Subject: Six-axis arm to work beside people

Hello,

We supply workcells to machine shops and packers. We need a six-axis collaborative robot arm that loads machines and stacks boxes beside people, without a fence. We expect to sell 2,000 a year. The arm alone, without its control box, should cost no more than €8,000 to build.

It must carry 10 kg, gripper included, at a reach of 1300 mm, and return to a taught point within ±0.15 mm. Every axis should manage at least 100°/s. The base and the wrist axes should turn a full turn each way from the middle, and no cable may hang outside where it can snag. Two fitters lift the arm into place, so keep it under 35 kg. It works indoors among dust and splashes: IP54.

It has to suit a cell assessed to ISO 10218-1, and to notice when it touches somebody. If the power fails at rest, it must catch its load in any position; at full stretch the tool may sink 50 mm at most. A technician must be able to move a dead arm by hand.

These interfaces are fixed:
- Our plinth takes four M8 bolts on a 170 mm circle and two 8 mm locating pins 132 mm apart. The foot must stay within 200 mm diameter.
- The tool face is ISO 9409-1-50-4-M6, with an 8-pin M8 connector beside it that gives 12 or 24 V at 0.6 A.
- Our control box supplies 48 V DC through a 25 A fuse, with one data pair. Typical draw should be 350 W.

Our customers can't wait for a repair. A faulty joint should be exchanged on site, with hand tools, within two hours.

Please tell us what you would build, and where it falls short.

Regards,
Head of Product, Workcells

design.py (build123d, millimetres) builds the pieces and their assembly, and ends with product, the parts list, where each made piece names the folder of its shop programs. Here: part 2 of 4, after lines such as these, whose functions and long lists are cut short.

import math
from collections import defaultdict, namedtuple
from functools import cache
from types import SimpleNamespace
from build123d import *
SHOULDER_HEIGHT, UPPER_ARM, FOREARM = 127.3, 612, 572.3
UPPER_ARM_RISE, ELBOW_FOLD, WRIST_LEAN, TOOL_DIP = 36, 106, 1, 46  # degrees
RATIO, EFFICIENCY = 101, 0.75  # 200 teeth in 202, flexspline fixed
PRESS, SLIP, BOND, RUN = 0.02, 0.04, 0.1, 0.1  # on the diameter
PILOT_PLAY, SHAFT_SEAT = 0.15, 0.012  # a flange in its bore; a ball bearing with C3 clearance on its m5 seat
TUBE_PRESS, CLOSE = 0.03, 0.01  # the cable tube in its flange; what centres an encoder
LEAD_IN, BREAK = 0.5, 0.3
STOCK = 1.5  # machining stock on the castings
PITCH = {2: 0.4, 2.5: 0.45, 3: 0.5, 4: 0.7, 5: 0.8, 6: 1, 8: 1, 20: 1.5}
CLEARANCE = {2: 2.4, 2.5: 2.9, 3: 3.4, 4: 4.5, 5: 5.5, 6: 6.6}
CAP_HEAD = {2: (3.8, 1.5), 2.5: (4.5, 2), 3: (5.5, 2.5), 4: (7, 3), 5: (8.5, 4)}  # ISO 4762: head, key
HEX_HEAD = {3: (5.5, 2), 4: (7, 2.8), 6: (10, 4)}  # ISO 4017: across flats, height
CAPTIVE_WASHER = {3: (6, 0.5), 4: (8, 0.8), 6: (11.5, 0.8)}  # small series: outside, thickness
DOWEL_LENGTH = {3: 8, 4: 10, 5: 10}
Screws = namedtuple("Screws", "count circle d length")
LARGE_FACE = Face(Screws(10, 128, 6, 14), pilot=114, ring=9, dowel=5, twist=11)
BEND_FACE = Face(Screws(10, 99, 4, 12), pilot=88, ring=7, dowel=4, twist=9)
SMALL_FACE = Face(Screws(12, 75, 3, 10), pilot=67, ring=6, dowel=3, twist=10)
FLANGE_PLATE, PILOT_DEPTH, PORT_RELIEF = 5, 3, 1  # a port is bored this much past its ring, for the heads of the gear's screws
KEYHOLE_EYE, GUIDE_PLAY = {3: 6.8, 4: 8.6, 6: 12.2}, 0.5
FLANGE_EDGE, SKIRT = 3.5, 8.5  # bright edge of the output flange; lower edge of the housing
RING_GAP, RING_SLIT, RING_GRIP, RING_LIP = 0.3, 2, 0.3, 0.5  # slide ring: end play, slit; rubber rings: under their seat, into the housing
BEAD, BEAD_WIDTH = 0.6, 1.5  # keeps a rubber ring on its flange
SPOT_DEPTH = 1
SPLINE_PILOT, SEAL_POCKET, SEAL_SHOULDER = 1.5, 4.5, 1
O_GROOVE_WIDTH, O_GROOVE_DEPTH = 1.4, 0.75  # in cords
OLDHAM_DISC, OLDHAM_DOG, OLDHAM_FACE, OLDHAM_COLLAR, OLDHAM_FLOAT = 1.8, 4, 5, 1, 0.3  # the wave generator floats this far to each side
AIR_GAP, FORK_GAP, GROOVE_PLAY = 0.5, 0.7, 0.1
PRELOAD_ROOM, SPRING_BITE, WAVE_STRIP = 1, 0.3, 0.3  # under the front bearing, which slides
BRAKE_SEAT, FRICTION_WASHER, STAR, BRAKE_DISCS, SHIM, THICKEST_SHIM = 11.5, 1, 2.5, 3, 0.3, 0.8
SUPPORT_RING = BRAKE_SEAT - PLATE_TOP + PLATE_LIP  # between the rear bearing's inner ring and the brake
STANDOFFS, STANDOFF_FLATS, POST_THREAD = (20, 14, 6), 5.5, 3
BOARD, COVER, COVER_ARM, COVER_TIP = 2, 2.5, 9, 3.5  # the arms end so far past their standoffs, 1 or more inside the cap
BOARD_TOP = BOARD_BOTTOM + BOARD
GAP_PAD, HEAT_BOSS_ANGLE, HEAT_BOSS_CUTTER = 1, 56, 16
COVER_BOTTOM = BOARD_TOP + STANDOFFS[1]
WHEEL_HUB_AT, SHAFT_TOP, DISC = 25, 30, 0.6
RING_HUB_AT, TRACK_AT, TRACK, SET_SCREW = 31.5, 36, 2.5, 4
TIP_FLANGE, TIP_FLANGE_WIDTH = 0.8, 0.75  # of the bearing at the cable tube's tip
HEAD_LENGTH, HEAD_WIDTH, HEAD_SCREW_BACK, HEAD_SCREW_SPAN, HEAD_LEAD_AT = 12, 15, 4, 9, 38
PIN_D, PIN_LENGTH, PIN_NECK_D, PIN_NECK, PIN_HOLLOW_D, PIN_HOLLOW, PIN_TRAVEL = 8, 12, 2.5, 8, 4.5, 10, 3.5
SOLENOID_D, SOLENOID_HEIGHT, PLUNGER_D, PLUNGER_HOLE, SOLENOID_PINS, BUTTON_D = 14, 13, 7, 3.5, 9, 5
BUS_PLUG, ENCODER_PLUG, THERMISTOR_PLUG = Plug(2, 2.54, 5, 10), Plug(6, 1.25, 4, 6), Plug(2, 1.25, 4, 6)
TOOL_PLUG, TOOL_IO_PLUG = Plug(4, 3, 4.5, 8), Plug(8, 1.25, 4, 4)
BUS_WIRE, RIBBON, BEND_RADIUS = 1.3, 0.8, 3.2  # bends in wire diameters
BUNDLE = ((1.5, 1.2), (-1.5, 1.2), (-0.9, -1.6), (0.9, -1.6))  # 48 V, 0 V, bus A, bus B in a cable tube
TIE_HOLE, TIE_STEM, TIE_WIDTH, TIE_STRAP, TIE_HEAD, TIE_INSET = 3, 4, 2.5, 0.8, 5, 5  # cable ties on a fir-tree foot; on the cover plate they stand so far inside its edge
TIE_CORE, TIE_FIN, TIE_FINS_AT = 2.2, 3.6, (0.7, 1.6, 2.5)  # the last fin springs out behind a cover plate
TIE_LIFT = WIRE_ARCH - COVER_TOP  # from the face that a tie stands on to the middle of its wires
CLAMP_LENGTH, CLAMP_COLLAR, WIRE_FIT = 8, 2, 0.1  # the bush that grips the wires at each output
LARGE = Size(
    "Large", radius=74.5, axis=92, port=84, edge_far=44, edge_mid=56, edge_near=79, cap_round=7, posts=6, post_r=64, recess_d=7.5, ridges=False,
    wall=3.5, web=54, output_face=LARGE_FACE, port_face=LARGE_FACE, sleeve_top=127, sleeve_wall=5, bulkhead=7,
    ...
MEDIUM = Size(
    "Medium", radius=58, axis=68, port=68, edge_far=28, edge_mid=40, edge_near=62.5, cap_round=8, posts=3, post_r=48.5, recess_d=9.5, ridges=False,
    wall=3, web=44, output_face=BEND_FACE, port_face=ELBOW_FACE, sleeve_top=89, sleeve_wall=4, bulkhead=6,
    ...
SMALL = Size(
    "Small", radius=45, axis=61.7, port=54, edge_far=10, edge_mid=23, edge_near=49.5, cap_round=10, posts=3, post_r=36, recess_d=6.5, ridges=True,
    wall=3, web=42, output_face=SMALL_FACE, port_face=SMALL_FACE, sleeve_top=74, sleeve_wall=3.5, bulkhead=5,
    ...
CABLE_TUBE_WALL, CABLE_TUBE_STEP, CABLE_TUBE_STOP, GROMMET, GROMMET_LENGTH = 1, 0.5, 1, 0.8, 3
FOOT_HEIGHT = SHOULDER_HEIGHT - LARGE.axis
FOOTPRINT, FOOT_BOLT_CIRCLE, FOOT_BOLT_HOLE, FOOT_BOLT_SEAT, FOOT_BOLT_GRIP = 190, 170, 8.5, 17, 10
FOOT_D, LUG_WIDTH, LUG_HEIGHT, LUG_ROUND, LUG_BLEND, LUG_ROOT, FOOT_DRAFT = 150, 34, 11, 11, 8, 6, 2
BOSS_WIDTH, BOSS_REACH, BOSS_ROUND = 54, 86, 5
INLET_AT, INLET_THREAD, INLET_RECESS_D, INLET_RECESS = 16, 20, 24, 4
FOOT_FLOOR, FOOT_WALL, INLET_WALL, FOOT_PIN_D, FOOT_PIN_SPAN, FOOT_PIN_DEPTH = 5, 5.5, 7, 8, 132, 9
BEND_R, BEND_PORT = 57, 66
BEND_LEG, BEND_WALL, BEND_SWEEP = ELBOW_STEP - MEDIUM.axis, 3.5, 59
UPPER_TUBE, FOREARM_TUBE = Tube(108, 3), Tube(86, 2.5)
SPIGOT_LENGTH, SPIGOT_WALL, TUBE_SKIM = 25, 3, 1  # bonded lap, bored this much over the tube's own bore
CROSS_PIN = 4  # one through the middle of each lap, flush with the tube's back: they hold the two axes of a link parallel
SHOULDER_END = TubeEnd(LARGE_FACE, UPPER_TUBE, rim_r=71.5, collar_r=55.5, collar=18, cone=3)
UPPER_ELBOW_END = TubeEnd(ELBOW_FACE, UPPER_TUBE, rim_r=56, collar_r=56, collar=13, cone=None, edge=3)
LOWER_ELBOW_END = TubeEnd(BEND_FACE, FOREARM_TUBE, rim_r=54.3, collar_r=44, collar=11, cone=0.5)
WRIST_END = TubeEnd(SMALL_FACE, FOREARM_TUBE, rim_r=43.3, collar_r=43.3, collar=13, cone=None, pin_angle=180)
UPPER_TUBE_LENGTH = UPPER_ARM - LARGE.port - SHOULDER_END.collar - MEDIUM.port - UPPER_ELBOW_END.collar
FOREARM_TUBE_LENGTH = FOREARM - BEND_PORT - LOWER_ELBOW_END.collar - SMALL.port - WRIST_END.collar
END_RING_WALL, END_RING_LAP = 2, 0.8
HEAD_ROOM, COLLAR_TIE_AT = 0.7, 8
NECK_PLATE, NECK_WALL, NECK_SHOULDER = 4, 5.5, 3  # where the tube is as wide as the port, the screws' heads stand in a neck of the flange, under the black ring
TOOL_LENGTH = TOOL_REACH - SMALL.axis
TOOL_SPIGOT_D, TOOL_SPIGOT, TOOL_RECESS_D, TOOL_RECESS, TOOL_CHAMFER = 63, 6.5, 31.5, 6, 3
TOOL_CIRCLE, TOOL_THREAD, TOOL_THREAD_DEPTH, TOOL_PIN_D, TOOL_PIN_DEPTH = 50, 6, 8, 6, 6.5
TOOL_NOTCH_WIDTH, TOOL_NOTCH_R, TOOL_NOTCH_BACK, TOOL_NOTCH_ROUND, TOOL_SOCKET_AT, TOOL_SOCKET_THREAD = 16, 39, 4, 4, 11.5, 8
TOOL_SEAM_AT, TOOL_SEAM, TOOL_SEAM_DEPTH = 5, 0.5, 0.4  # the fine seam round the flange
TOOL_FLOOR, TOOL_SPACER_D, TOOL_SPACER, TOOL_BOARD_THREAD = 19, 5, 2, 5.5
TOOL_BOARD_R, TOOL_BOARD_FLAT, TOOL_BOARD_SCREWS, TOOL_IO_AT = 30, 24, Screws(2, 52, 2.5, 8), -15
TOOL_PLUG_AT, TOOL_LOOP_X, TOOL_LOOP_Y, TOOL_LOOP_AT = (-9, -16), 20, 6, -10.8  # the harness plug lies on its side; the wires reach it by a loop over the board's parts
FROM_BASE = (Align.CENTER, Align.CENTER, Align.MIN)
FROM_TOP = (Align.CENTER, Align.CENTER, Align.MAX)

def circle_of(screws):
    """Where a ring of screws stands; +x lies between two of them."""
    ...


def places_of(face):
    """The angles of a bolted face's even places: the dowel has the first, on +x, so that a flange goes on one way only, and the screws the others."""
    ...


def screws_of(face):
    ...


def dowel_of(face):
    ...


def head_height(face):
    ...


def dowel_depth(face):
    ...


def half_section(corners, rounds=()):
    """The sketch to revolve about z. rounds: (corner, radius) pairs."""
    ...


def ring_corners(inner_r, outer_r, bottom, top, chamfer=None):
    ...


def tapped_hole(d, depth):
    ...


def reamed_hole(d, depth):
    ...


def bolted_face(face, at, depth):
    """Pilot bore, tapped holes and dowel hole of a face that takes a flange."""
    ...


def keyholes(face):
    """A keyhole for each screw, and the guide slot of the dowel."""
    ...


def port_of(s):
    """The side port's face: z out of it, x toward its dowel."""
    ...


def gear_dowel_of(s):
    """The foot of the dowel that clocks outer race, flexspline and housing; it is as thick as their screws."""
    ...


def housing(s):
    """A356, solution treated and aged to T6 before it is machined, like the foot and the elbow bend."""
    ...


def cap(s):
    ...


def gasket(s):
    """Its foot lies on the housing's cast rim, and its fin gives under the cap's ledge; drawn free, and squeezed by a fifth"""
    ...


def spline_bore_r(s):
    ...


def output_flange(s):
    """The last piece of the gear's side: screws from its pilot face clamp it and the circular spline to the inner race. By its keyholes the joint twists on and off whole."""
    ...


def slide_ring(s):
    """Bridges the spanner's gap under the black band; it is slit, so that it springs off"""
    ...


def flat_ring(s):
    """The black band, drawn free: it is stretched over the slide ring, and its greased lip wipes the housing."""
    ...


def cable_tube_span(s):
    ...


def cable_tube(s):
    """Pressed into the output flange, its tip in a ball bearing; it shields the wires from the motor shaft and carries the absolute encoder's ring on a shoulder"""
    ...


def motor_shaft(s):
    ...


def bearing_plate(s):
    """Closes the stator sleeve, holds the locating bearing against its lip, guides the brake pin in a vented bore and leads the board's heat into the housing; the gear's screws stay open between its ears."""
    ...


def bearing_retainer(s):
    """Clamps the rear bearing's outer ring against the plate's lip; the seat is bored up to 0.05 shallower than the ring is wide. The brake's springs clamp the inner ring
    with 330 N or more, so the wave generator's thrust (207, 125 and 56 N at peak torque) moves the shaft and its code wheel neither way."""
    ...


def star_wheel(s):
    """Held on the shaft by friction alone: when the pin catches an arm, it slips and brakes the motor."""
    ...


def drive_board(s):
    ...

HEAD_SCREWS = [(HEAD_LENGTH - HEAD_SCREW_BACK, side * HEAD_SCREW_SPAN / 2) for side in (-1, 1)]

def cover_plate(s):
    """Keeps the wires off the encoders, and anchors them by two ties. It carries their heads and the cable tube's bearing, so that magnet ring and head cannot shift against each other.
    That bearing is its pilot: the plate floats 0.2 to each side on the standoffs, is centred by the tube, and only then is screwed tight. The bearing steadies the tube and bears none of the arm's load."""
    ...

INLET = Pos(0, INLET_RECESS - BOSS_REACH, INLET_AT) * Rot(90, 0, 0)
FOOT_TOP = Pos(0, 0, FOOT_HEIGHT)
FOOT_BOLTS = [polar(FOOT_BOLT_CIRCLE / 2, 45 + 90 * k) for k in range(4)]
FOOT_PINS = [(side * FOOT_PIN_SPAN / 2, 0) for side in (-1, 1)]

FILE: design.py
@cache
def foot_skin():
    """Ring, four lugs that blend into it, and the cable boss, with stock on top and underneath."""
    height, lug_length = FOOT_HEIGHT + 2 * STOCK, FOOTPRINT / 2 - LARGE_FACE.pilot / 2
    with BuildPart() as skin:
        with BuildSketch(Plane.XY.offset(-STOCK)) as sole:
            Circle(FOOT_D / 2 + 1.5)
            with PolarLocations(FOOTPRINT / 2 - lug_length / 2, 4, 45):
                RectangleRounded(lug_length, LUG_WIDTH, LUG_ROUND)
            fillet(sole.vertices().filter_by(lambda v: abs(math.hypot(v.X, v.Y) - FOOT_D / 2 - 1.5) < 0.01 and abs(v.Y) > 1), LUG_BLEND)
        extrude(amount=LUG_HEIGHT + LUG_ROOT + STOCK)
        draft(skin.faces().filter_by(lambda face: abs(face.normal_at().Z) < 0.01), Plane.XY.offset(-STOCK), FOOT_DRAFT)
        above = ring_corners(FOOT_D / 2 - LEAD_IN, FOOTPRINT, LUG_HEIGHT, FOOT_HEIGHT)
        revolve(half_section(above, [(above[0], LUG_ROOT)]), Axis.Z, mode=Mode.SUBTRACT)
        with Locations((0, 0, -STOCK)):
            Cone(FOOT_D / 2 + 0.7, FOOT_D / 2 - 0.7, height, align=FROM_BASE)
        with BuildSketch(Plane.XY.offset(-STOCK)):
            with Locations((0, -BOSS_REACH)):
                RectangleRounded(BOSS_WIDTH, lug_length, BOSS_ROUND, align=(Align.CENTER, Align.MIN))
        extrude(amount=height, taper=FOOT_DRAFT)
    return skin.part


@cache
def foot_room():
    """The inside as cast: it reaches under the bolted ring and into the cable boss, and leaves a pad over each locating hole"""
    mouth_r, roof, top = LARGE_FACE.pilot / 2 - STOCK, FOOT_HEIGHT - LARGE_FACE.ring, FOOT_HEIGHT + STOCK
    with BuildPart() as room:
        with BuildSketch(Plane.XY.offset(FOOT_FLOOR)) as plan:
            Circle(FOOT_D / 2 - FOOT_WALL)
            Rectangle(BOSS_WIDTH - 2 * FOOT_WALL - 2, BOSS_REACH - INLET_RECESS - INLET_WALL, align=(Align.CENTER, Align.MAX))
            fillet(plan.vertices().filter_by(lambda v: v.Y < -mouth_r), BOSS_ROUND - 1)
        extrude(amount=roof - FOOT_FLOOR)
        fillet(room.edges().filter_by(Plane.XY), STOCK)
        with Locations((0, 0, top)):
            Cylinder(mouth_r, top - roof, align=FROM_TOP)
        with Locations(*FOOT_PINS):
            Cylinder(FOOT_PIN_D, FOOT_PIN_DEPTH + FOOT_FLOOR, align=FROM_BASE, mode=Mode.SUBTRACT)
    return room.part


INLET_DEPTH = INLET_WALL + 2 * PITCH[INLET_THREAD]


@cache
def make_foot():
    with BuildPart() as part:
        add(foot_skin())
        add(foot_room(), mode=Mode.SUBTRACT)
        split(bisect_by=Plane.XY)
        split(bisect_by=Plane.XY.offset(FOOT_HEIGHT), keep=Keep.BOTTOM)
        bolted_face(LARGE_FACE, FOOT_TOP, LARGE_FACE.ring)
        with Locations(*[(*at, FOOT_BOLT_GRIP) for at in FOOT_BOLTS]):
            Cylinder(FOOT_BOLT_SEAT / 2, LUG_HEIGHT, align=FROM_BASE, mode=Mode.SUBTRACT)
            Cylinder(FOOT_BOLT_HOLE / 2, LUG_HEIGHT, align=FROM_TOP, mode=Mode.SUBTRACT)
        with Locations(*[Pos(*at) * Rot(180, 0, 0) for at in FOOT_PINS]):
            add(reamed_hole(FOOT_PIN_D, FOOT_PIN_DEPTH), mode=Mode.SUBTRACT)
        with Locations(INLET):
            Cylinder(INLET_RECESS_D / 2, INLET_RECESS, align=FROM_BASE, mode=Mode.SUBTRACT)
            Cylinder(INLET_THREAD / 2, INLET_DEPTH, align=FROM_TOP, mode=Mode.SUBTRACT)
    return part.part


# ================================================================ elbow bend
BEND_OUTLET = Pos(-BEND_PORT, 0, -BEND_LEG) * Rot(0, -90, 0) * Rot(0, 0, 180)


def bend_body(radius, past):
    """A quarter turn from the elbow's output to the forearm, running past both faces by so much."""
    start, end = -BEND_LEG + BEND_SWEEP, -BEND_SWEEP
    with BuildPart() as body:
        with BuildSketch(Plane.XY.offset(start)):
            Circle(radius)
        revolve(axis=Axis((end, 0, start), (0, 1, 0)), revolution_arc=90)
        with BuildSketch(Plane.XY.offset(start)):
            Circle(radius)
        extrude(amount=past - start)
        with BuildSketch(Plane(origin=(end, 0, -BEND_LEG), x_dir=(0, 0, -1), z_dir=(-1, 0, 0))):
            Circle(radius)
        extrude(amount=BEND_PORT + end + past)
    return body.part


@cache
def bend_room():
    """The inside as cast, with a ring behind each face"""
    with BuildPart() as room:
        add(bend_body(BEND_R - BEND_WALL, 0))
        with Locations(Location(), BEND_OUTLET):
            Cylinder(BEND_R, BEND_FACE.ring, align=FROM_TOP, mode=Mode.SUBTRACT)
        with Locations(Pos(0, 0, STOCK), BEND_OUTLET * Pos(0, 0, STOCK)):
            Cylinder(BEND_FACE.pilot / 2 - STOCK, BEND_FACE.ring + STOCK, align=FROM_TOP)
    return room.part


@cache
def make_elbow_bend():
    with BuildPart() as part:
        add(bend_body(BEND_R, 0))
        add(bend_room(), mode=Mode.SUBTRACT)
        for face in (Location(), BEND_OUTLET):
            bolted_face(BEND_FACE, face, BEND_FACE.ring)
    return part.part


# ================================================================ tubes
def tube_seat_r(tube):
    return (tube.d + TUBE_SKIM) / 2 - tube.wall


def tube_corners(tube, length):
    seat_r, bore_r, lap = tube_seat_r(tube), tube.d / 2 - tube.wall, SPIGOT_LENGTH + 1
    return [(seat_r, 0, LEAD_IN), (tube.d / 2, 0, BREAK), (tube.d / 2, length, BREAK), (seat_r, length, LEAD_IN), (seat_r, length - lap), (bore_r, length - lap - 1), (bore_r, lap + 1), (seat_r, lap)]


def tube_pins_of(tube, length):
    """The mouths of the cross pins' holes, in one line; z points out of the tube."""
    return [Pos(tube.d / 2, 0, z) * Rot(0, 90, 0) for z in (SPIGOT_LENGTH / 2, length - SPIGOT_LENGTH / 2)]


@cache
def arm_tube(tube, length):
    with BuildPart() as part:
        revolve(half_section(tube_corners(tube, length)), Axis.Z)
        with Locations(*tube_pins_of(tube, length)):
            Cylinder((CROSS_PIN + SLIP / 2) / 2, 2 * tube.wall, align=FROM_TOP, mode=Mode.SUBTRACT)
    return part.part


def neck_of(end):
    """From, to, outer and inner radius of the groove in which the screws' heads stand."""
    return NECK_PLATE, NECK_PLATE + head_height(end.face) + HEAD_ROOM, end.rim_r, (end.face.screws.circle - KEYHOLE_EYE[end.face.screws.d]) / 2 - HEAD_ROOM


def cross_pin_of(end):
    """On the tube's skin, over the middle of the spigot; z points outward."""
    return Rot(0, 0, end.pin_angle) * Pos(end.tube.d / 2, 0, end.collar + SPIGOT_LENGTH / 2) * Rot(0, 90, 0)


def spigot_r(end):
    return tube_seat_r(end.tube) - BOND


def screw_seat(end):
    return FLANGE_PLATE if end.cone else NECK_PLATE


def flange_bore_r(end):
    return spigot_r(end) - SPIGOT_WALL if end.cone else round(neck_of(end)[3] - NECK_WALL)


def flange_tie_of(end):
    """In the bore, on the side of the cap: the foot of the tie that holds the wires. z points inward, x along the tube; the black ring covers its hole."""
    return Pos(-flange_bore_r(end), 0, COLLAR_TIE_AT if end.cone else sum(neck_of(end)[:2]) / 2) * Rot(0, 90, 0)


def tube_flange_corners(end, grooved=True):
    """With a cone, the screws stand outside the tube; without, in a neck. A rubber ring covers them."""
    pilot_r, lap_r, bore_r, top = (end.face.pilot - PILOT_PLAY) / 2, spigot_r(end), flange_bore_r(end), end.collar + SPIGOT_LENGTH
    if end.cone:
        bore = [(bore_r, top, LEAD_IN)]
        rim = [(end.rim_r - BEAD, 0), (end.rim_r - BEAD, BEAD_WIDTH), (end.rim_r, BEAD_WIDTH), (end.rim_r, FLANGE_PLATE, BREAK), (end.collar_r, FLANGE_PLATE)]
    else:
        (low, high, _, neck_r), shoulder = neck_of(end), end.collar + NECK_SHOULDER
        bore = [(lap_r - SPIGOT_WALL, top, LEAD_IN), (lap_r - SPIGOT_WALL, shoulder), (bore_r, shoulder, 2 * LEAD_IN)]
        rim = [(end.rim_r, 0, BREAK), *([(end.rim_r, low), (neck_r, low), (neck_r, high), (end.rim_r, high)] if grooved else [])]
    return [(bore_r, -PILOT_DEPTH, LEAD_IN), (pilot_r, -PILOT_DEPTH, LEAD_IN), (pilot_r, 0), *rim, (end.collar_r, end.collar, BREAK),
            (lap_r, end.collar), (lap_r, top, LEAD_IN), *bore]


@cache
def tube_flange(end):
    """Outside the tube the screws come right out, through round holes; in a neck they have keyholes."""
    with BuildPart() as part:
        revolve(half_section(tube_flange_corners(end)), Axis.Z)
        if end.cone:
            with Locations(*screws_of(end.face)):
                Cylinder(CLEARANCE[end.face.screws.d] / 2, FLANGE_PLATE, align=FROM_BASE, mode=Mode.SUBTRACT)
            with Locations(dowel_of(end.face)):
                Cylinder((end.face.dowel + SLIP) / 2, FLANGE_PLATE, align=FROM_BASE, mode=Mode.SUBTRACT)
        else:
            extrude(keyholes(end.face), amount=NECK_PLATE, dir=(0, 0, 1), mode=Mode.SUBTRACT)
        with Locations(flange_tie_of(end)):
            Hole(TIE_HOLE / 2, end.rim_r - flange_bore_r(end))
        with Locations(cross_pin_of(end)):
            Cylinder((CROSS_PIN - PRESS) / 2, DOWEL_LENGTH[CROSS_PIN], align=FROM_TOP, mode=Mode.SUBTRACT)
    return part.part


def end_ring_corners(end):
    inner_r, mouth_r, bead_r, outer_r = end.rim_r - RING_GRIP, end.collar_r - RING_GRIP, end.rim_r - BEAD, end.rim_r + END_RING_WALL
    if not end.cone:
        low, high, *_ = neck_of(end)
        return [*ring_corners(inner_r, outer_r, end.edge, high + END_RING_LAP), (inner_r, high), (bead_r, high), (bead_r, low), (inner_r, low)]
    roof = FLANGE_PLATE + head_height(end.face) + HEAD_ROOM
    return [(bead_r, 0), (outer_r, 0), (outer_r, roof + END_RING_WALL - 0.5), (mouth_r, roof + end.cone + END_RING_WALL - 0.5), (mouth_r, roof + end.cone), (inner_r, roof),
            (inner_r, BEAD_WIDTH), (bead_r, BEAD_WIDTH)]


@cache
def end_ring(end):
    """The black cover over a tube flange's joint and screw heads, drawn free; it rolls back onto the tube."""
    corners = end_ring_corners(end)
    with BuildPart() as part:
        revolve(half_section(corners, [(corners[2], 2.5 if end.cone else LEAD_IN)]), Axis.Z)
    return part.part


# ================================================================ tool flange
TOOL_FACE = Pos(0, 0, -TOOL_LENGTH) * Rot(180, 0, 0)
TOOL_SOCKET = Pos(-TOOL_NOTCH_R, 0, -TOOL_SOCKET_AT) * Rot(0, -90, 0)
TOOL_HOLES = circle_of(Screws(4, TOOL_CIRCLE, TOOL_THREAD, 0))
TOOL_PIN = (-TOOL_CIRCLE / 2, 0)


def tool_flange_corners():
    face, shoulder, room_r = -TOOL_LENGTH, TOOL_SPIGOT - TOOL_LENGTH, SMALL_FACE.pilot / 2
    return [(0, face + TOOL_RECESS), (TOOL_RECESS_D / 2, face + TOOL_RECESS), (TOOL_RECESS_D / 2, face, LEAD_IN), (TOOL_SPIGOT_D / 2, face, LEAD_IN), (TOOL_SPIGOT_D / 2, shoulder),
            (SMALL.radius - 0.2, shoulder, TOOL_CHAMFER), (SMALL.radius - 0.2, 0, BREAK), (room_r, 0, LEAD_IN), (room_r, -TOOL_FLOOR), (0, -TOOL_FLOOR)]


TOOL_SEAM_RING = ring_corners(SMALL.radius - 0.2 - TOOL_SEAM_DEPTH, SMALL.radius, -TOOL_SEAM_AT - TOOL_SEAM, -TOOL_SEAM_AT)


def tool_notch():
    with BuildSketch() as notch:
        with Locations((-TOOL_NOTCH_R, 0)):
            RectangleRounded(TOOL_NOTCH_WIDTH, TOOL_NOTCH_WIDTH + TOOL_NOTCH_ROUND, TOOL_NOTCH_ROUND, align=(Align.MAX, Align.CENTER))
    return notch.sketch


@cache
def make_tool_flange():
    with BuildPart() as part:
        revolve(half_section(tool_flange_corners()), Axis.Z)
        revolve(half_section(TOOL_SEAM_RING), Axis.Z, mode=Mode.SUBTRACT)
        bolted_face(SMALL_FACE, Location(), PILOT_DEPTH)
        with Locations(*[(*at, -TOOL_FLOOR) for at in circle_of(TOOL_BOARD_SCREWS)]):
            add(tapped_hole(TOOL_BOARD_SCREWS.d, TOOL_BOARD_THREAD), mode=Mode.SUBTRACT)
        with Locations(TOOL_FACE):
            with Locations(*TOOL_HOLES):
                add(tapped_hole(TOOL_THREAD, TOOL_THREAD_DEPTH), mode=Mode.SUBTRACT)
            with Locations(TOOL_PIN):
                add(reamed_hole(TOOL_PIN_D, TOOL_PIN_DEPTH), mode=Mode.SUBTRACT)
        extrude(Pos(0, 0, -TOOL_NOTCH_BACK) * tool_notch(), amount=-TOOL_LENGTH, mode=Mode.SUBTRACT)
        with Locations(TOOL_SOCKET):
            Cylinder(TOOL_SOCKET_THREAD / 2, TOOL_NOTCH_R - TOOL_BOARD_R, align=FROM_TOP, mode=Mode.SUBTRACT)
    return part.part


TOOL_SOCKETS = dict(harness=(TOOL_PLUG, Pos(*TOOL_PLUG_AT, TOOL_PLUG.depth / 2) * Rot(0, 90, 0)), tool=(TOOL_IO_PLUG, Pos(TOOL_IO_AT, 0)))
TOOL_BOARD_HOLE = 2.7


def tool_board_outline():
    with BuildSketch() as outline:
        Circle(TOOL_BOARD_R)
        with Locations((-TOOL_BOARD_FLAT, 0)):
            Rectangle(TOOL_BOARD_R, 2 * TOOL_BOARD_R, align=(Align.MAX, Align.CENTER), mode=Mode.SUBTRACT)
    return outline.sketch


@cache
def make_tool_board():
    """Supply, inputs and outputs of the tool's connector"""
    with BuildPart() as part:
        extrude(tool_board_outline(), amount=BOARD)
        with Locations(*circle_of(TOOL_BOARD_SCREWS)):
            Cylinder(TOOL_BOARD_HOLE / 2, BOARD, align=FROM_BASE, mode=Mode.SUBTRACT)
    return part.part


# ================================================================ the made pieces, size by size
def make_large_housing(): return housing(LARGE)
def make_large_cap(): return cap(LARGE)
def make_large_gasket(): return gasket(LARGE)
def make_large_output_flange(): return output_flange(LARGE)
def make_large_slide_ring(): return slide_ring(LARGE)
def make_large_flat_ring(): return flat_ring(LARGE)
def make_large_cable_tube(): return cable_tube(LARGE)
def make_large_motor_shaft(): return motor_shaft(LARGE)
def make_large_bearing_plate(): return bearing_plate(LARGE)
def make_large_bearing_retainer(): return bearing_retainer(LARGE)
def make_large_star_wheel(): return star_wheel(LARGE)
def make_large_drive_board(): return drive_board(LARGE)
def make_large_cover_plate(): return cover_plate(LARGE)


def make_medium_housing(): return housing(MEDIUM)
def make_medium_cap(): return cap(MEDIUM)
def make_medium_gasket(): return gasket(MEDIUM)
def make_medium_output_flange(): return output_flange(MEDIUM)
def make_medium_slide_ring(): return slide_ring(MEDIUM)
def make_medium_flat_ring(): return flat_ring(MEDIUM)
def make_medium_cable_tube(): return cable_tube(MEDIUM)
def make_medium_motor_shaft(): return motor_shaft(MEDIUM)
def make_medium_bearing_plate(): return bearing_plate(MEDIUM)
def make_medium_bearing_retainer(): return bearing_retainer(MEDIUM)
def make_medium_star_wheel(): return star_wheel(MEDIUM)
def make_medium_drive_board(): return drive_board(MEDIUM)
def make_medium_cover_plate(): return cover_plate(MEDIUM)


def make_small_housing(): return housing(SMALL)
def make_small_cap(): return cap(SMALL)
def make_small_gasket(): return gasket(SMALL)
def make_small_output_flange(): return output_flange(SMALL)
def make_small_slide_ring(): return slide_ring(SMALL)
def make_small_flat_ring(): return flat_ring(SMALL)
def make_small_cable_tube(): return cable_tube(SMALL)
def make_small_motor_shaft(): return motor_shaft(SMALL)
def make_small_bearing_plate(): return bearing_plate(SMALL)
def make_small_bearing_retainer(): return bearing_retainer(SMALL)
def make_small_star_wheel(): return star_wheel(SMALL)
def make_small_drive_board(): return drive_board(SMALL)
def make_small_cover_plate(): return cover_plate(SMALL)


def make_upper_tube(): return arm_tube(UPPER_TUBE, UPPER_TUBE_LENGTH)
def make_forearm_tube(): return arm_tube(FOREARM_TUBE, FOREARM_TUBE_LENGTH)
def make_shoulder_tube_flange(): return tube_flange(SHOULDER_END)
def make_upper_elbow_flange(): return tube_flange(UPPER_ELBOW_END)
def make_lower_elbow_flange(): return tube_flange(LOWER_ELBOW_END)
def make_wrist_tube_flange(): return tube_flange(WRIST_END)
def make_shoulder_end_ring(): return end_ring(SHOULDER_END)
def make_upper_elbow_ring(): return end_ring(UPPER_ELBOW_END)
def make_elbow_end_ring(): return end_ring(LOWER_ELBOW_END)
def make_wrist_end_ring(): return end_ring(WRIST_END)


# ================================================================ bought: fasteners; screws, standoffs and set screws go in with thread locker
def shank(d, length):
    return [(0, -length), (d / 2, -length, 0.12 * d), (d / 2, 0)]


@cache
def make_cap_screw(d, length):
    head, key = CAP_HEAD[d]
    with BuildPart() as part:
        revolve(half_section([*shank(d, length), (head / 2, 0), (head / 2, d, d / 10), (0, d)]), Axis.Z)
        with BuildSketch(Plane.XY.offset(d)):
            RegularPolygon(key / 2, 6, major_radius=False)
        extrude(amount=-0.55 * d, mode=Mode.SUBTRACT)
    return part.part

@cache
def make_hex_screw(d, length):
    """With its captive washer, whose underside is at z = 0."""
    (flats, height), (washer_d, washer) = HEX_HEAD[d], CAPTIVE_WASHER[d]
    with BuildPart() as part:
        revolve(half_section([*shank(d, length - washer), (washer_d / 2, 0), (washer_d / 2, washer), (0, washer)]), Axis.Z)
        with BuildSketch(Plane.XY.offset(washer)):
            RegularPolygon(flats / 2, 6, major_radius=False)
        extrude(amount=height)
    return part.part


@cache
def make_washer(bore, outside, thick):
    """A thrust washer, a shim or a spacer."""
    with BuildPart() as part:
        revolve(half_section(ring_corners(bore / 2, outside / 2, 0, thick)), Axis.Z)
    return part.part


@cache
def make_pan_screw(length):
    with BuildPart() as part:
        revolve(half_section([*shank(3, length), (2.8, 0), (2.8, 2.4), (0, 2.4)], [((2.8, 2.4), 1.3)]), Axis.Z)
        with Locations(Pos(0, 0, 2.4), Pos(0, 0, 2.4) * Rot(0, 0, 90)):
            Box(2.8, 0.7, 1.4, align=FROM_TOP, mode=Mode.SUBTRACT)
    return part.part


@cache
def make_set_screw():
    with BuildPart() as part:
        revolve(half_section([*shank(3, SET_SCREW), (0, 0)]), Axis.Z)
        with BuildSketch():
            RegularPolygon(0.75, 6, major_radius=False)
        extrude(amount=-1.5, mode=Mode.SUBTRACT)
    return part.part


@cache
def make_dowel(d):
    with BuildPart() as part:
        revolve(half_section([(0, 0), (d / 2, 0, d / 10), (d / 2, DOWEL_LENGTH[d], d / 10), (0, DOWEL_LENGTH[d])]), Axis.Z)
    return part.part


STUDS, STANDOFF_THREADS = (10, 6, 7), (6, 6, 4.5)


@cache
def make_standoff(tier):
    with BuildPart() as part:
        with BuildSketch():
            RegularPolygon(STANDOFF_FLATS / 2, 6, major_radius=False, rotation=30)
        extrude(amount=STANDOFFS[tier])
        revolve(half_section([*shank(POST_THREAD, STUDS[tier]), (0, 0)]), Axis.Z)
        with Locations((0, 0, STANDOFFS[tier])):
            Cylinder(POST_THREAD / 2, STANDOFF_THREADS[tier], align=FROM_TOP, mode=Mode.SUBTRACT)
    return part.part


@cache
def make_circlip(s):
    """It narrows to half its width toward the gap; its lugs aren't drawn"""
    with BuildPart() as part:
        with BuildSketch():
            with Locations((-s.clip.width / 4, 0)):
                Circle(s.clip.groove / 2 + 3 * s.clip.width / 4)
            Circle(s.clip.groove / 2, mode=Mode.SUBTRACT)
            Rectangle(s.shaft_d, 2, align=(Align.MIN, Align.CENTER), mode=Mode.SUBTRACT)
        extrude(amount=s.clip.thick)
    return part.part


@cache
def make_key(s):
    with BuildPart() as part:
        with BuildSketch():
            SlotOverall(s.key_length, s.key)
        extrude(amount=s.key)
    return part.part


# ================================================================ bought: gear, bearings and seals
FLEX_WALL = 0.6


def o_ring_levels(ring, bottom, top):
    """The middles of the two O-rings that seal a clamped part, one in each face."""
    return bottom + O_GROOVE_DEPTH * ring.cord / 2, top - O_GROOVE_DEPTH * ring.cord / 2


def o_ring_grooves(ring, bottom, top):
    with BuildSketch(Plane.XZ) as grooves:
        with Locations(*[((ring.bore + ring.cord) / 2, z) for z in o_ring_levels(ring, bottom, top)]):
            Rectangle(O_GROOVE_WIDTH * ring.cord, O_GROOVE_DEPTH * ring.cord)
    return grooves.sketch


@cache
def make_o_ring(ring):
    """Drawn free; it is squeezed by a quarter."""
    with BuildPart() as part:
        Torus((ring.bore + ring.cord) / 2, ring.cord / 2)
    return part.part


@cache
def make_circular_spline(s):
    with BuildPart() as part:
        revolve(half_section(ring_corners(spline_bore_r(s), s.spline_d / 2, s.boss, s.race_bottom, BREAK)), Axis.Z)
        revolve(o_ring_grooves(s.spline_ring, s.boss, s.race_bottom), Axis.Z, mode=Mode.SUBTRACT)
        with Locations(*circle_of(s.inner_screws)):
            Hole(CLEARANCE[s.inner_screws.d] / 2)
    return part.part


@cache
def make_flexspline(s):
    """Hat-shaped: toothed band, thin barrel, diaphragm and the brim that is clamped. Drawn round and without teeth"""
    barrel_r, teeth_r, brim_r, diaphragm = s.pitch_d / 2, spline_bore_r(s) - RUN / 2, s.race_d / 2 + BREAK, s.brim_bottom + 1
    with BuildPart() as part:
        revolve(half_section([(barrel_r - FLEX_WALL, s.wave_bottom), (teeth_r, s.wave_bottom), (teeth_r, s.race_bottom), (barrel_r, s.race_bottom + 1), (barrel_r, diaphragm),
                              (brim_r, diaphragm), (brim_r, s.brim_bottom), (s.gear_r, s.brim_bottom), (s.gear_r, s.seat, LEAD_IN), (brim_r, s.seat),
                              (brim_r, diaphragm + FLEX_WALL), (barrel_r - FLEX_WALL, diaphragm + FLEX_WALL)]), Axis.Z)
        revolve(o_ring_grooves(s.brim_ring, s.brim_bottom, s.seat), Axis.Z, mode=Mode.SUBTRACT)
        with Locations(*circle_of(s.outer_screws)):
            Hole(CLEARANCE[s.outer_screws.d] / 2)
        with Locations(gear_dowel_of(s)):
            Hole((s.outer_screws.d + SLIP) / 2)
    return part.part


def oldham(s):
    """The Oldham coupling in the wave generator: radii of sleeve and discs, and the heights between which its slider lies."""
    sleeve_r = (s.shaft_d + s.key) / 2 + 1.5
    return sleeve_r, sleeve_r + OLDHAM_FACE, s.wave_top - 2 * OLDHAM_DISC, s.wave_top - OLDHAM_DISC


def oldham_dogs(s, angle, play):
    """Two dogs across from each other, or with play their slots."""
    sleeve_r, disc_r, *_ = oldham(s)
    with BuildSketch() as dogs:
        with PolarLocations((sleeve_r + disc_r) / 2 + OLDHAM_FLOAT, 2, angle):
            Rectangle(OLDHAM_FACE - 4 * OLDHAM_FLOAT + 4 * OLDHAM_FLOAT * bool(play), OLDHAM_DOG + play)
    return dogs.sketch


@cache
def make_wave_hub(s):
    """Keyed on the shaft; its disc drives the slider, and the ring at its foot keeps the plug on."""
    sleeve_r, disc_r, _, high = oldham(s)
    collar_r, collar_top = sleeve_r + OLDHAM_COLLAR, s.wave_bottom + OLDHAM_COLLAR
    with BuildPart() as part:
        revolve(half_section([(s.shaft_d / 2, s.wave_bottom), (collar_r, s.wave_bottom), (collar_r, collar_top), (sleeve_r, collar_top), (sleeve_r, high),
                              (disc_r, high), (disc_r, s.wave_top), (s.shaft_d / 2, s.wave_top)]), Axis.Z)
        Box((s.shaft_d + s.key) / 2 + 0.2, s.key, s.wave_top, align=(Align.MIN, Align.CENTER, Align.MIN), mode=Mode.SUBTRACT)
        extrude(Pos(0, 0, high) * oldham_dogs(s, 90, CLOSE), amount=OLDHAM_DISC, mode=Mode.SUBTRACT)
    return part.part


@cache
def make_wave_slider(s):
    """It slides one way in the hub and square to that in the plug."""
    sleeve_r, disc_r, low, high = oldham(s)
    with BuildPart() as part:
        revolve(half_section(ring_corners(sleeve_r + OLDHAM_FLOAT, disc_r, low, high)), Axis.Z)
        extrude(Pos(0, 0, high) * oldham_dogs(s, 90, 0), amount=OLDHAM_DISC - BREAK)
        extrude(Pos(0, 0, low) * oldham_dogs(s, 0, 0), amount=BREAK - OLDHAM_DISC)
    return part.part


@cache
def make_wave_generator(s):
    """The elliptical plug in its thin ball bearing. It floats on the hub by twice what all fits together can put the shaft off, and so centres itself in the gear.
    It is two modules over the flexspline's bore and enters at the toothed end, which alone can go oval; drawn to fit the round flexspline"""
    major, (sleeve_r, disc_r, low, _) = s.pitch_d / 2 - FLEX_WALL - RUN / 2, oldham(s)
    bore_r, recess_r, collar_top = sleeve_r + OLDHAM_FLOAT, disc_r + 2 * OLDHAM_FLOAT, s.wave_bottom + OLDHAM_COLLAR
    with BuildPart() as part:
        with BuildSketch(Plane.XY.offset(s.wave_bottom)):
            Ellipse(major, major - s.pitch_d / 100)
        extrude(amount=s.wave_width)
        revolve(half_section([(0, s.wave_bottom), (bore_r + OLDHAM_COLLAR, s.wave_bottom), (bore_r + OLDHAM_COLLAR, collar_top), (bore_r, collar_top), (bore_r, low),
                              (recess_r, low), (recess_r, s.wave_top), (0, s.wave_top)]), Axis.Z, mode=Mode.SUBTRACT)
        extrude(Pos(0, 0, low) * oldham_dogs(s, 0, CLOSE), amount=-OLDHAM_DISC, mode=Mode.SUBTRACT)
        for face in (s.wave_bottom, s.wave_top):
            revolve(half_section(ring_corners(0.8 * major, 0.92 * major, face - 1.5, face + 1.5)), Axis.Z, mode=Mode.SUBTRACT)
    return part.part


def raceway(s, play):
    """The V in which the crossed rollers run."""
    r, middle = s.race_d / 2 + play, s.race_bottom + s.race_width / 3
    depth = (s.outer_screws.circle - s.outer_screws.d - s.race_d) / 2 - 0.8
    return [(r, middle - depth), (r + depth, middle), (r, middle + depth)]


def race_thread_top(s):
    """The tapped holes of the inner race go two pitches past their screws."""
    return s.inner_screws.length - PILOT_DEPTH + 2 * PITCH[s.inner_screws.d]


@cache
def make_inner_race(s):
    bore_r, outer_r, pilot_r, top = s.pitch_d / 2 + 1.2, s.race_d / 2 - RUN / 4, (s.spline_d + SLIP) / 2, s.brim_bottom - 0.5
    with BuildPart() as part:
        revolve(half_section([(bore_r, s.race_bottom), (pilot_r, s.race_bottom), (pilot_r, s.race_bottom - 1, BREAK), (outer_r, s.race_bottom - 1), *raceway(s, -RUN / 4), (outer_r, top), (bore_r, top)]), Axis.Z)
        with Locations(*circle_of(s.inner_screws)):
            Cylinder(s.inner_screws.d / 2, race_thread_top(s), align=FROM_BASE, mode=Mode.SUBTRACT)
    return part.part


@cache
def make_outer_race(s):
    bore_r = s.race_d / 2 + RUN / 4
    with BuildPart() as part:
        revolve(half_section([(s.gear_r, s.race_bottom, LEAD_IN), (s.gear_r, s.brim_bottom, LEAD_IN), (bore_r, s.brim_bottom), *raceway(s, RUN / 4)[::-1], (bore_r, s.race_bottom)]), Axis.Z)
        with Locations(*[(*at, s.brim_bottom) for at in circle_of(s.outer_screws)]):
            Cylinder(s.outer_screws.d / 2, 0.6 * s.race_width, align=FROM_TOP, mode=Mode.SUBTRACT)
        with Locations(gear_dowel_of(s)):
            Cylinder((s.outer_screws.d - PRESS) / 2, s.race_width, align=FROM_BASE, mode=Mode.SUBTRACT)
    return part.part


def ball_track(bearing, play):
    r, middle = bearing.land / 2 + play, bearing.width / 2
    return [(r, middle - 1), (r - bearing.width / 10, middle), (r, middle + 1)]


@cache
def make_inner_ring(bearing):
    bore_r, land_r = bearing.bore / 2, bearing.land / 2
    with BuildPart() as part:
        revolve(half_section([(bore_r, 0), (land_r, 0), *ball_track(bearing, 0), (land_r, bearing.width), (bore_r, bearing.width)]), Axis.Z)
    return part.part


@cache
def make_outer_ring(bearing, flanged=False):
    bore_r, outer_r = bearing.land / 2 + RUN / 2, bearing.outside / 2
    with BuildPart() as part:
        revolve(half_section([(bore_r, 0), (outer_r, 0, BREAK), (outer_r, bearing.width, BREAK), (bore_r, bearing.width), *ball_track(bearing, RUN / 2)[::-1]]), Axis.Z)
        if flanged:
            revolve(half_section(ring_corners(bore_r, outer_r + TIP_FLANGE_WIDTH, bearing.width - TIP_FLANGE, bearing.width)), Axis.Z)
    return part.part


@cache
def make_shaft_seal(seal):
    """Its open side, toward the grease, is at z = 0."""
    lip_r, case_r, back = seal.bore / 2 - 0.15, seal.outside / 2, seal.width
    with BuildPart() as part:
        revolve(half_section([(case_r, 0, BREAK), (case_r, back, BREAK), (lip_r + 0.8, back), (lip_r, 1.2), (lip_r + 0.6, 0.5), (lip_r + 1.3, 0.5),
                              (lip_r + 1.5, back - 1.2), (case_r - 1.2, back - 1.2), (case_r - 1.2, 0)]), Axis.Z)
    return part.part


@cache
def make_preload_spring(s):
    """A washer of four waves under the front bearing's outer ring; it pushes the way the gear does. Drawn a little higher than its room, so that it presses."""
    inner_r, outer_r, rise = s.bearing.outside / 2 - 3, s.bearing.outside / 2 - 0.25, PRELOAD_ROOM + SPRING_BITE - WAVE_STRIP
    waves = [(k * outer_r / 8, rise * (1 + math.cos(k * math.pi / 4)) / 2) for k in range(-9, 10)]
    with BuildPart() as part:
        with BuildSketch(Plane.XZ):
            with BuildLine():
                under, over = (Spline([(x, z + lift) for x, z in waves]) for lift in (0, WAVE_STRIP))
                for end in (0, 1):
                    Line(under @ end, over @ end)
            make_face()
        extrude(amount=s.bearing.outside, both=True)
        revolve(half_section(ring_corners(inner_r, outer_r, -rise, 2 * rise)), Axis.Z, mode=Mode.INTERSECT)
    return part.part


@cache
def make_brake_spring(s):
    """One of three in series, which lose little force as the washers wear. Drawn as the circlip squeezes it, wide end down."""
    inner_r, outer_r, strip, height = s.brake_spring.bore / 2, s.brake_spring.outside / 2, s.brake_spring.thick, s.brake_spring.fitted
    with BuildPart() as part:
        revolve(half_section([(outer_r - 0.5, 0), (outer_r, 0), (outer_r, strip), (inner_r + 0.5, height), (inner_r, height), (inner_r, height - strip)]), Axis.Z)
    return part.part


def make_friction_washer(s):
    return make_washer(s.brake_d + RUN, s.washer_d, FRICTION_WASHER)


def make_brake_shim(s):
    return make_washer(s.shaft_d + RUN, s.washer_d, SHIM)


def make_support_ring(s):
    """No wider than the bearing's inner ring."""
    return make_washer(s.brake_d + RUN, int(s.bearing.land), SUPPORT_RING)


@cache
def make_gap_pad(s):
    """Drawn as the board squeezes it."""
    with BuildPart() as part:
        Box(*s.pad, GAP_PAD, align=FROM_BASE)
    return part.part


# ================================================================ bought: motor, solenoid, encoders and plugs
@cache
def make_stator(s):
    """Twelve wound teeth in a laminated ring."""
    bore_r, coil_r, bottom, top = s.stator_bore / 2, s.stator_bore / 2 + 3, s.stack_bottom - s.end_turn, s.stack_top + s.end_turn
    with BuildPart() as part:
        revolve(half_section([(bore_r, s.stack_bottom), (coil_r, s.stack_bottom), (coil_r, bottom, 1.5), (s.winding_r, bottom, 1.5), (s.winding_r, s.stack_bottom), (s.stator_d / 2, s.stack_bottom),
                              (s.stator_d / 2, s.stack_top), (s.winding_r, s.stack_top), (s.winding_r, top, 1), (coil_r, top, 1.5), (coil_r, s.stack_top), (bore_r, s.stack_top)]), Axis.Z)
        with PolarLocations((bore_r + s.winding_r) / 2 - 1, 12, 22):
            Box(s.winding_r - bore_r - 1, 1.5, s.crown, align=FROM_BASE, mode=Mode.SUBTRACT)
    return part.part


@cache
def make_rotor(s):
    """Ten magnets on a steel yoke."""
    outer_r = s.stator_bore / 2 - AIR_GAP
    with BuildPart() as part:
        with BuildSketch(Plane.XY.offset(s.stack_bottom)):
            Circle(outer_r)
            Circle(s.rotor_seat / 2, mode=Mode.SUBTRACT)
            with PolarLocations(outer_r, 10):
                Rectangle(5, 1.5, mode=Mode.SUBTRACT)
        extrude(amount=s.stack)
    return part.part


PLUNGER_AT, PLUNGER_LENGTH = 1.5, 6.5


@cache
def make_solenoid():
    """The floor of its bore is the pole, on which the plunger rests while it holds the pin down."""
    rod_r, bore_r, roof = PIN_NECK_D / 2 + RUN / 2, (PLUNGER_D + RUN) / 2, PLUNGER_AT + PLUNGER_LENGTH + PIN_TRAVEL
    with BuildPart() as part:
        revolve(half_section([(rod_r, 0), (SOLENOID_D / 2, 0), (SOLENOID_D / 2, SOLENOID_HEIGHT, LEAD_IN), (rod_r, SOLENOID_HEIGHT), (rod_r, roof), (bore_r, roof),
                              (bore_r, PLUNGER_AT), (rod_r, PLUNGER_AT)]), Axis.Z)
    return part.part


@cache
def make_plunger():
    """Its tail ends in a button, so that a finger can release the brake once the arm is lifted off the pin."""
    rod_r, tip, shoulder, button = PIN_NECK_D / 2, BRAKE_SEAT + PIN_NECK - BOARD_TOP, PLUNGER_AT + PLUNGER_LENGTH, SOLENOID_HEIGHT + 1
    with BuildPart() as part:
        revolve(half_section([(0, tip), (rod_r, tip), (rod_r, PLUNGER_AT), (PLUNGER_D / 2, PLUNGER_AT), (PLUNGER_D / 2, shoulder), (rod_r, shoulder), (rod_r, button),
                              (BUTTON_D / 2, button), (BUTTON_D / 2, button + 2.5, LEAD_IN), (0, button + 2.5)]), Axis.Z)
    return part.part


def set_screws_of(s):
    """The mouths of the set screws' holes in the hubs of code wheel and magnet ring."""
    spots = ((s.hub_r, (WHEEL_HUB_AT + SHAFT_TOP) / 2), (s.tube_d / 2 + CABLE_TUBE_STEP + SET_SCREW, (RING_HUB_AT + TRACK_AT) / 2))
    return [Rot(0, 0, s.angles["optical"]) * Pos(r, 0, z) * Rot(0, 90, 0) for r, z in spots]


@cache
def make_code_wheel(s):
    """Its disc lies on the shaft's end, and its set screw bears on the shaft's flat."""
    bore_r, top = s.shaft_d / 2, SHAFT_TOP + DISC
    with BuildPart() as part:
        revolve(half_section([(bore_r, WHEEL_HUB_AT, BREAK), (s.hub_r, WHEEL_HUB_AT), (s.hub_r, SHAFT_TOP), (s.disc_r, SHAFT_TOP), (s.disc_r, top),
                              (s.shaft_bore / 2, top), (s.shaft_bore / 2, SHAFT_TOP), (bore_r, SHAFT_TOP)]), Axis.Z)
        with Locations(set_screws_of(s)[0]):
            Cylinder(1.5, SET_SCREW + 1, align=FROM_TOP, mode=Mode.SUBTRACT)
    return part.part


@cache
def make_magnet_ring(s):
    """The magnetised track on a hub that comes off for service. It is centred on the cable tube's tip and stands on its shoulder; its screw bears on the thick wall below."""
    bore_r, skirt_r, hub_r, top = s.tube_d / 2, s.tube_d / 2 + CABLE_TUBE_STEP + RUN / 2, s.tube_d / 2 + CABLE_TUBE_STEP + SET_SCREW, TRACK_AT + TRACK
    with BuildPart() as part:
        revolve(half_section([(skirt_r, RING_HUB_AT, BREAK), (hub_r, RING_HUB_AT, BREAK), (hub_r, TRACK_AT), (s.hub_r, TRACK_AT, BREAK), (s.hub_r, top, BREAK),
                              (bore_r, top), (bore_r, TRACK_AT), (skirt_r, TRACK_AT)]), Axis.Z)
        with Locations(set_screws_of(s)[1]):
            Cylinder(1.5, SET_SCREW + 1, align=FROM_TOP, mode=Mode.SUBTRACT)
    return part.part


HEAD_THREAD = 5


@cache
def make_encoder_head(forked):
    """The optical head forks over the code wheel; the magnetic one looks at the rim of its ring."""
    with BuildPart() as part:
        with Locations((HEAD_LENGTH / 2, 0, COVER_BOTTOM)):
            Box(HEAD_LENGTH, HEAD_WIDTH, COVER_BOTTOM - (SHAFT_TOP if forked else TRACK_AT) + 2, align=FROM_TOP)
        if forked:
            with Locations((0, 0, SHAFT_TOP + DISC / 2)):
                Box(7, HEAD_WIDTH, DISC + 2 * FORK_GAP, mode=Mode.SUBTRACT)
        with Locations(*[(*at, COVER_BOTTOM) for at in HEAD_SCREWS]):
            Cylinder(1, HEAD_THREAD, align=FROM_TOP, mode=Mode.SUBTRACT)
    return part.part


@cache
def make_grommet(s):
    """Keeps the wires off the edge at the cable tube's tip."""
    sleeve_r, collar_r = s.tube_d / 2 - CABLE_TUBE_WALL - BOND / 2, s.tube_d / 2 - RUN
    with BuildPart() as part:
        revolve(half_section([(sleeve_r - GROMMET, -GROMMET_LENGTH), (sleeve_r, -GROMMET_LENGTH, BREAK), (sleeve_r, 0), (collar_r, 0), (collar_r, GROMMET), (sleeve_r - GROMMET, GROMMET, LEAD_IN)]), Axis.Z)
    return part.part


def wire_of(k, power_wire):
    return (power_wire, BUS_WIRE)[k // 2]


@cache
def make_wire_clamp(s):
    """Anchors the wires at the output. Pressed into the flange's mouth, it closes on each of them, so that they twist between here and the cover plate's ties,
    and no crimp feels it. Drawn free."""
    body_r = s.tube_d / 2 - CABLE_TUBE_WALL + RING_GRIP
    with BuildPart() as part:
        revolve(half_section([(0, -CLAMP_COLLAR), (body_r + CLAMP_COLLAR, -CLAMP_COLLAR, LEAD_IN), (body_r + CLAMP_COLLAR, 0), (body_r, 0), (body_r, CLAMP_LENGTH, LEAD_IN), (0, CLAMP_LENGTH)]), Axis.Z)
        for k, at in enumerate(BUNDLE):
            with Locations(at):
                Hole((wire_of(k, s.tube_wire) + WIRE_FIT) / 2)
    return part.part


def bundle_d(power_wire):
    return round(2 * math.hypot(*BUNDLE[0]) + power_wire, 1)


TIES = {"Heavy pair tie": (2 * LARGE.power_wire, LARGE.power_wire), "Light pair tie": (2 * SMALL.power_wire, SMALL.power_wire), "Bus pair tie": (2 * BUS_WIRE, BUS_WIRE),
        "Heavy bundle tie": (bundle_d(LARGE.power_wire),) * 2, "Light bundle tie": (bundle_d(SMALL.power_wire),) * 2}  # what each is drawn round: wide, high


@cache
def make_cable_tie(wide, high):
    """Drawn tight round wires that run along x, its tail cut off. The fins of its fir-tree foot are drawn free."""
    fins = [corner for at in TIE_FINS_AT[::-1] for corner in ((TIE_CORE / 2, -at - LEAD_IN), (TIE_FIN / 2, -at), (TIE_CORE / 2, -at))]
    with BuildPart() as part:
        with BuildSketch(Plane.YZ):
            with Locations((0, TIE_LIFT)):
                RectangleRounded(wide + 2 * TIE_STRAP, high + 2 * TIE_STRAP, 0.49 * high + TIE_STRAP)
                RectangleRounded(wide + WIRE_FIT, high + WIRE_FIT, 0.49 * high, mode=Mode.SUBTRACT)
        extrude(amount=TIE_WIDTH / 2, both=True)
        revolve(half_section([(0, -TIE_STEM), (TIE_CORE / 2, -TIE_STEM, LEAD_IN), *fins, (TIE_CORE / 2, 0), (TIE_HEAD / 2, 0, BREAK), (TIE_HEAD / 2, TIE_LIFT - high / 2 - WIRE_FIT),
                              (0, TIE_LIFT - high / 2 - WIRE_FIT)]), Axis.Z)
    return part.part


SHROUD, SOCKET_FLOOR = 0.6, 1


def plug_length(kind):
    return kind.ways * kind.pitch + 1


def plug_outline(kind):
    """One corner is cut off, so that the plug goes in one way only."""
    with BuildSketch() as outline:
        Rectangle(kind.depth - 2 * SHROUD, plug_length(kind) - 2 * SHROUD)
        chamfer(outline.vertices().sort_by_distance((kind.depth, kind.depth))[0], 0.8)
    return outline.sketch


@cache
def make_socket(kind):
    with BuildPart() as part:
        Box(kind.depth, plug_length(kind), 0.6 * kind.height, align=FROM_BASE)
        extrude(Pos(0, 0, SOCKET_FLOOR) * plug_outline(kind), amount=kind.height, mode=Mode.SUBTRACT)
    return part.part


@cache
def make_plug(kind):
    with BuildPart() as part:
        extrude(Pos(0, 0, SOCKET_FLOOR) * plug_outline(kind), amount=kind.height - SOCKET_FLOOR)
    return part.part


INLET_SHANK, TOOL_SOCKET_SHANK = 12, 8


@cache
def make_panel_socket(d, length, hexagon, barrel, neck=0):
    """A round socket that screws into a wall: threaded shank, hexagon, and the barrel that takes the plug. A neck lifts the hexagon out of a recess."""
    top = neck + hexagon
    with BuildPart() as part:
        revolve(half_section([(0, -length), (d / 2, -length, LEAD_IN), (d / 2, top + barrel, BREAK), (d / 2 - 1.2, top + barrel), (d / 2 - 1.2, top), (0, top)]), Axis.Z)
        Cylinder(d / 2 + 0.9, top, align=FROM_BASE)
        with BuildSketch(Plane.XY.offset(neck)):
            RegularPolygon(d / 2 + 1, 6, major_radius=False)
        extrude(amount=hexagon)
    return part.part


# ================================================================ the chain of joints
Joint = namedtuple("Joint", "name size case output case_body output_body stands")  # stands: on its output, so that the housing turns

base_output = FOOT_TOP
base_case = base_output * Rot(0, 0, -90)
shoulder_output = base_case * port_of(LARGE)
shoulder_case = shoulder_output * Rot(0, 0, 90 + UPPER_ARM_RISE)
elbow_case = shoulder_case * Pos(UPPER_ARM, 0, LARGE.axis - MEDIUM.axis) * Rot(0, 0, 180)
elbow_output = elbow_case * Rot(0, 0, ELBOW_FOLD)
wrist1_case = elbow_output * Pos(-FOREARM, 0, SMALL.axis - BEND_LEG) * Rot(180, 0, 0)
wrist1_output = wrist1_case * Rot(0, 0, UPPER_ARM_RISE + ELBOW_FOLD + WRIST_LEAN)
wrist2_case = wrist1_output * port_of(SMALL).inverse()
wrist2_output = wrist2_case * Rot(0, 0, 180 + TOOL_DIP)
wrist3_case = wrist3_output = wrist2_output * port_of(SMALL).inverse()

JOINTS = BASE, SHOULDER, ELBOW, WRIST1, WRIST2, WRIST3 = (
    Joint("base", LARGE, base_case, base_output, "shoulder link", "foot", True),
    Joint("shoulder", LARGE, shoulder_case, shoulder_output, "upper arm", "shoulder link", True),
    Joint("elbow", MEDIUM, elbow_case, elbow_output, "upper arm", "forearm", False),
    Joint("wrist 1", SMALL, wrist1_case, wrist1_output, "forearm", "wrist 1 link", False),
    Joint("wrist 2", SMALL, wrist2_case, wrist2_output, "wrist 1 link", "wrist 2 link", False),
    Joint("wrist 3", SMALL, wrist3_case, wrist3_output, "wrist 2 link", "tool link", False))
ELBOW_LIMIT = 165  # the controller allows 360 to each side here too, but folded further the wrist meets the shoulder
# With wrist 2 between -34 and 1, the cap of wrist 3 would brush the forearm as wrist 1 passes -135 to -150: the controller keeps out of there.
SWING = 50
HOVER, TOUCH = ({"shoulder": lift, "elbow": fold, "wrist 1": lift + fold - WRIST_LEAN, "wrist 2": 90 - TOOL_DIP} for lift, fold in ((68, -9), (80, 1)))


def point(frame, *xyz):
    return [round(v, 3) for v in (frame * Pos(*xyz)).position]


def way(frame, *xyz):
    return [round(v, 6) for v in (frame * Pos(*xyz)).position - frame.position]


def stack_of(joint):
    return joint.case * Pos(0, 0, joint.size.sleeve_top)


def shaft_of(joint):
    """The motor shaft stands with keyway and flat toward the low side of the housing's rim, where a key reaches the code wheel's set screw."""
    return joint.case * Rot(0, 0, joint.size.angles["optical"])


def port_of_joint(joint):
    return joint.case * port_of(joint.size)


# ================================================================ every copy: its place, its body, its joins and its step of the order
places, bodies = defaultdict(list), defaultdict(list, foot=[])
joins, joints, stops, couples, springs, drives, order = [], [], [], [], [], [], []
PLUG_NAMES = {LARGE.power_plug: "Heavy power", LARGE.motor_plug: "Heavy motor", SMALL.power_plug: "Light power", SMALL.motor_plug: "Light motor",
              BUS_PLUG: "Bus", ENCODER_PLUG: "Encoder", THERMISTOR_PLUG: "Thermistor", TOOL_PLUG: "Tool harness", TOOL_IO_PLUG: "Tool lead"}


def fit(piece, body, *frames):
    """Places copies of a piece on a body, and gives their names."""
    first = len(places[piece]) + 1
    places[piece] += frames
    names = [f"{piece}-{first + k}" for k in range(len(frames))]
    bodies[body] += names
    return names


def join(how, *pairs):
    joins.extend([a[0], b[0], how] for a, b in pairs)


def put(copies, frame, travel, toward=(0, 0, 1)):
    return {"put": copies, "from": way(frame, *toward), "travel": travel}


def group(name, steps):
    order.append({"group": name, "steps": steps})
    return ["@" + name]


DOWN = (0, 0, -1)


def hex_screw_of(face):
    return f"Hex screw M{face.screws.d}x{face.screws.length}"


def cap_screw_of(screws):
    return f"Cap screw M{screws.d}x{screws.length}"


def fasteners(face, frame, body, seat, plate=FLANGE_PLATE):
    """The dowel and the screws in a bolted face of seat, as two steps."""
    dowel = fit(f"Dowel {face.dowel}", body, frame * Pos(*dowel_of(face), -dowel_depth(face)))
    screws = fit(hex_screw_of(face), body, *[frame * Rot(0, 0, angle) * Pos(face.screws.circle / 2, 0, plate) * Rot(0, 0, 30) for angle in places_of(face)[1:]])
    join("press", (dowel, seat))
    return [put(copies, frame, 2 * face.screws.length) for copies in (dowel, screws)]


def twist_on(module, face, frame, has_keyholes):
    """Heads through the eyes, and a twist as far as the dowel allows. The module has either the keyholes or the screws.
    The rings over their gap stay rolled or sprung aside until the screws are tight."""
    side = 1 if has_keyholes else -1
    return {**put(module, frame, 2 * face.screws.length, (0, 0, side)), "turn": {"at": point(frame, 0, 0, 0), "axis": way(frame, 0, 0, 1), "angle": -side * face.twist}}


def with_o_rings(name, copy, piece, ring, body, frame, bottom, top):
    """A part of the gear, with an O-ring greased into each face."""
    under, over = (fit(piece, body, frame * Pos(0, 0, z)) for z in o_ring_levels(ring, bottom, top))
    return group(name, [{"put": copy}, put(under, frame, top, DOWN), put(over, frame, top)])


def gear_side(joint):
    """The gear goes into the housing from the output end: flexspline, main bearing, circular spline, then the wave generator at the flexspline's toothed end, and the flange."""
    s, at, body, case_body, rotor_body, travel = joint.size, joint.output, joint.output_body, joint.case_body, f"{joint.name} rotor", joint.size.crown
    part = lambda name, on, *frames: fit(f"{s.name} {name}", on, *frames)
    up, down = (lambda copies: put(copies, at, travel)), (lambda copies: put(copies, at, travel, DOWN))
    flange, tube = part("output flange", body, at), part("cable tube", body, at)
    clamp, tip = part("wire clamp", body, at * Pos(0, 0, -PILOT_DEPTH)), part("grommet", body, at * Pos(0, 0, cable_tube_span(s)[1]))
    seal = part("output seal", body, at * Pos(0, 0, s.flange_top - SEAL_POCKET + s.output_seal.width) * Rot(180, 0, 0))
    slide, band = part("slide ring", body, at), part("flat ring", body, at * Pos(0, 0, FLANGE_EDGE))
    hub = group(f"{joint.name} flange", [{"put": flange}, up(seal), up(tube), up(tip), down(clamp), up(slide), up(band)])
    spline, flexspline = part("circular spline", body, at), part("flexspline", case_body, joint.case)
    sealed_spline = with_o_rings(f"{joint.name} spline", spline, f"{s.name} spline O-ring", s.spline_ring, body, at, s.boss, s.race_bottom)
    sealed_flexspline = with_o_rings(f"{joint.name} flexspline", flexspline, f"{s.name} brim O-ring", s.brim_ring, case_body, joint.case, s.brim_bottom, s.seat)
    races = part("inner race", body, at) + part("outer race", case_body, joint.case)
    dowel = fit(f"Dowel {s.outer_screws.d}", case_body, joint.case * gear_dowel_of(s))
    bearing = group(f"{joint.name} main bearing", [{"put": races}, up(dowel)])
    outer = fit(cap_screw_of(s.outer_screws), case_body, *[joint.case * Pos(*xy, s.floor - SPOT_DEPTH) for xy in circle_of(s.outer_screws)])
    inner = fit(cap_screw_of(s.inner_screws), body, *[at * Pos(*xy, -PILOT_DEPTH) * Rot(180, 0, 0) for xy in circle_of(s.inner_screws)])
    wave, coupling = part("wave generator", rotor_body, shaft_of(joint)), part("wave hub", rotor_body, shaft_of(joint)) + part("wave slider", rotor_body, shaft_of(joint))
    clip = part("circlip", rotor_body, shaft_of(joint) * Pos(0, 0, s.wave_bottom - s.clip.thick) * Rot(0, 0, 180))
    join("press", (tube, flange), (dowel, races[1:]), (seal, flange), (clamp, flange))  # the seals' rubber cases are 0.3 over their bores, and drawn to size
    join("glue", (tip, tube))
    couples.append({"follows": rotor_body, "drive": joint.name, "ratio": RATIO, "between": wave + (flexspline if joint.stands else spline), "unit": True})
    return [down(sealed_flexspline), down(bearing), up(outer), *map(down, (sealed_spline, wave + coupling, clip, hub, inner))]
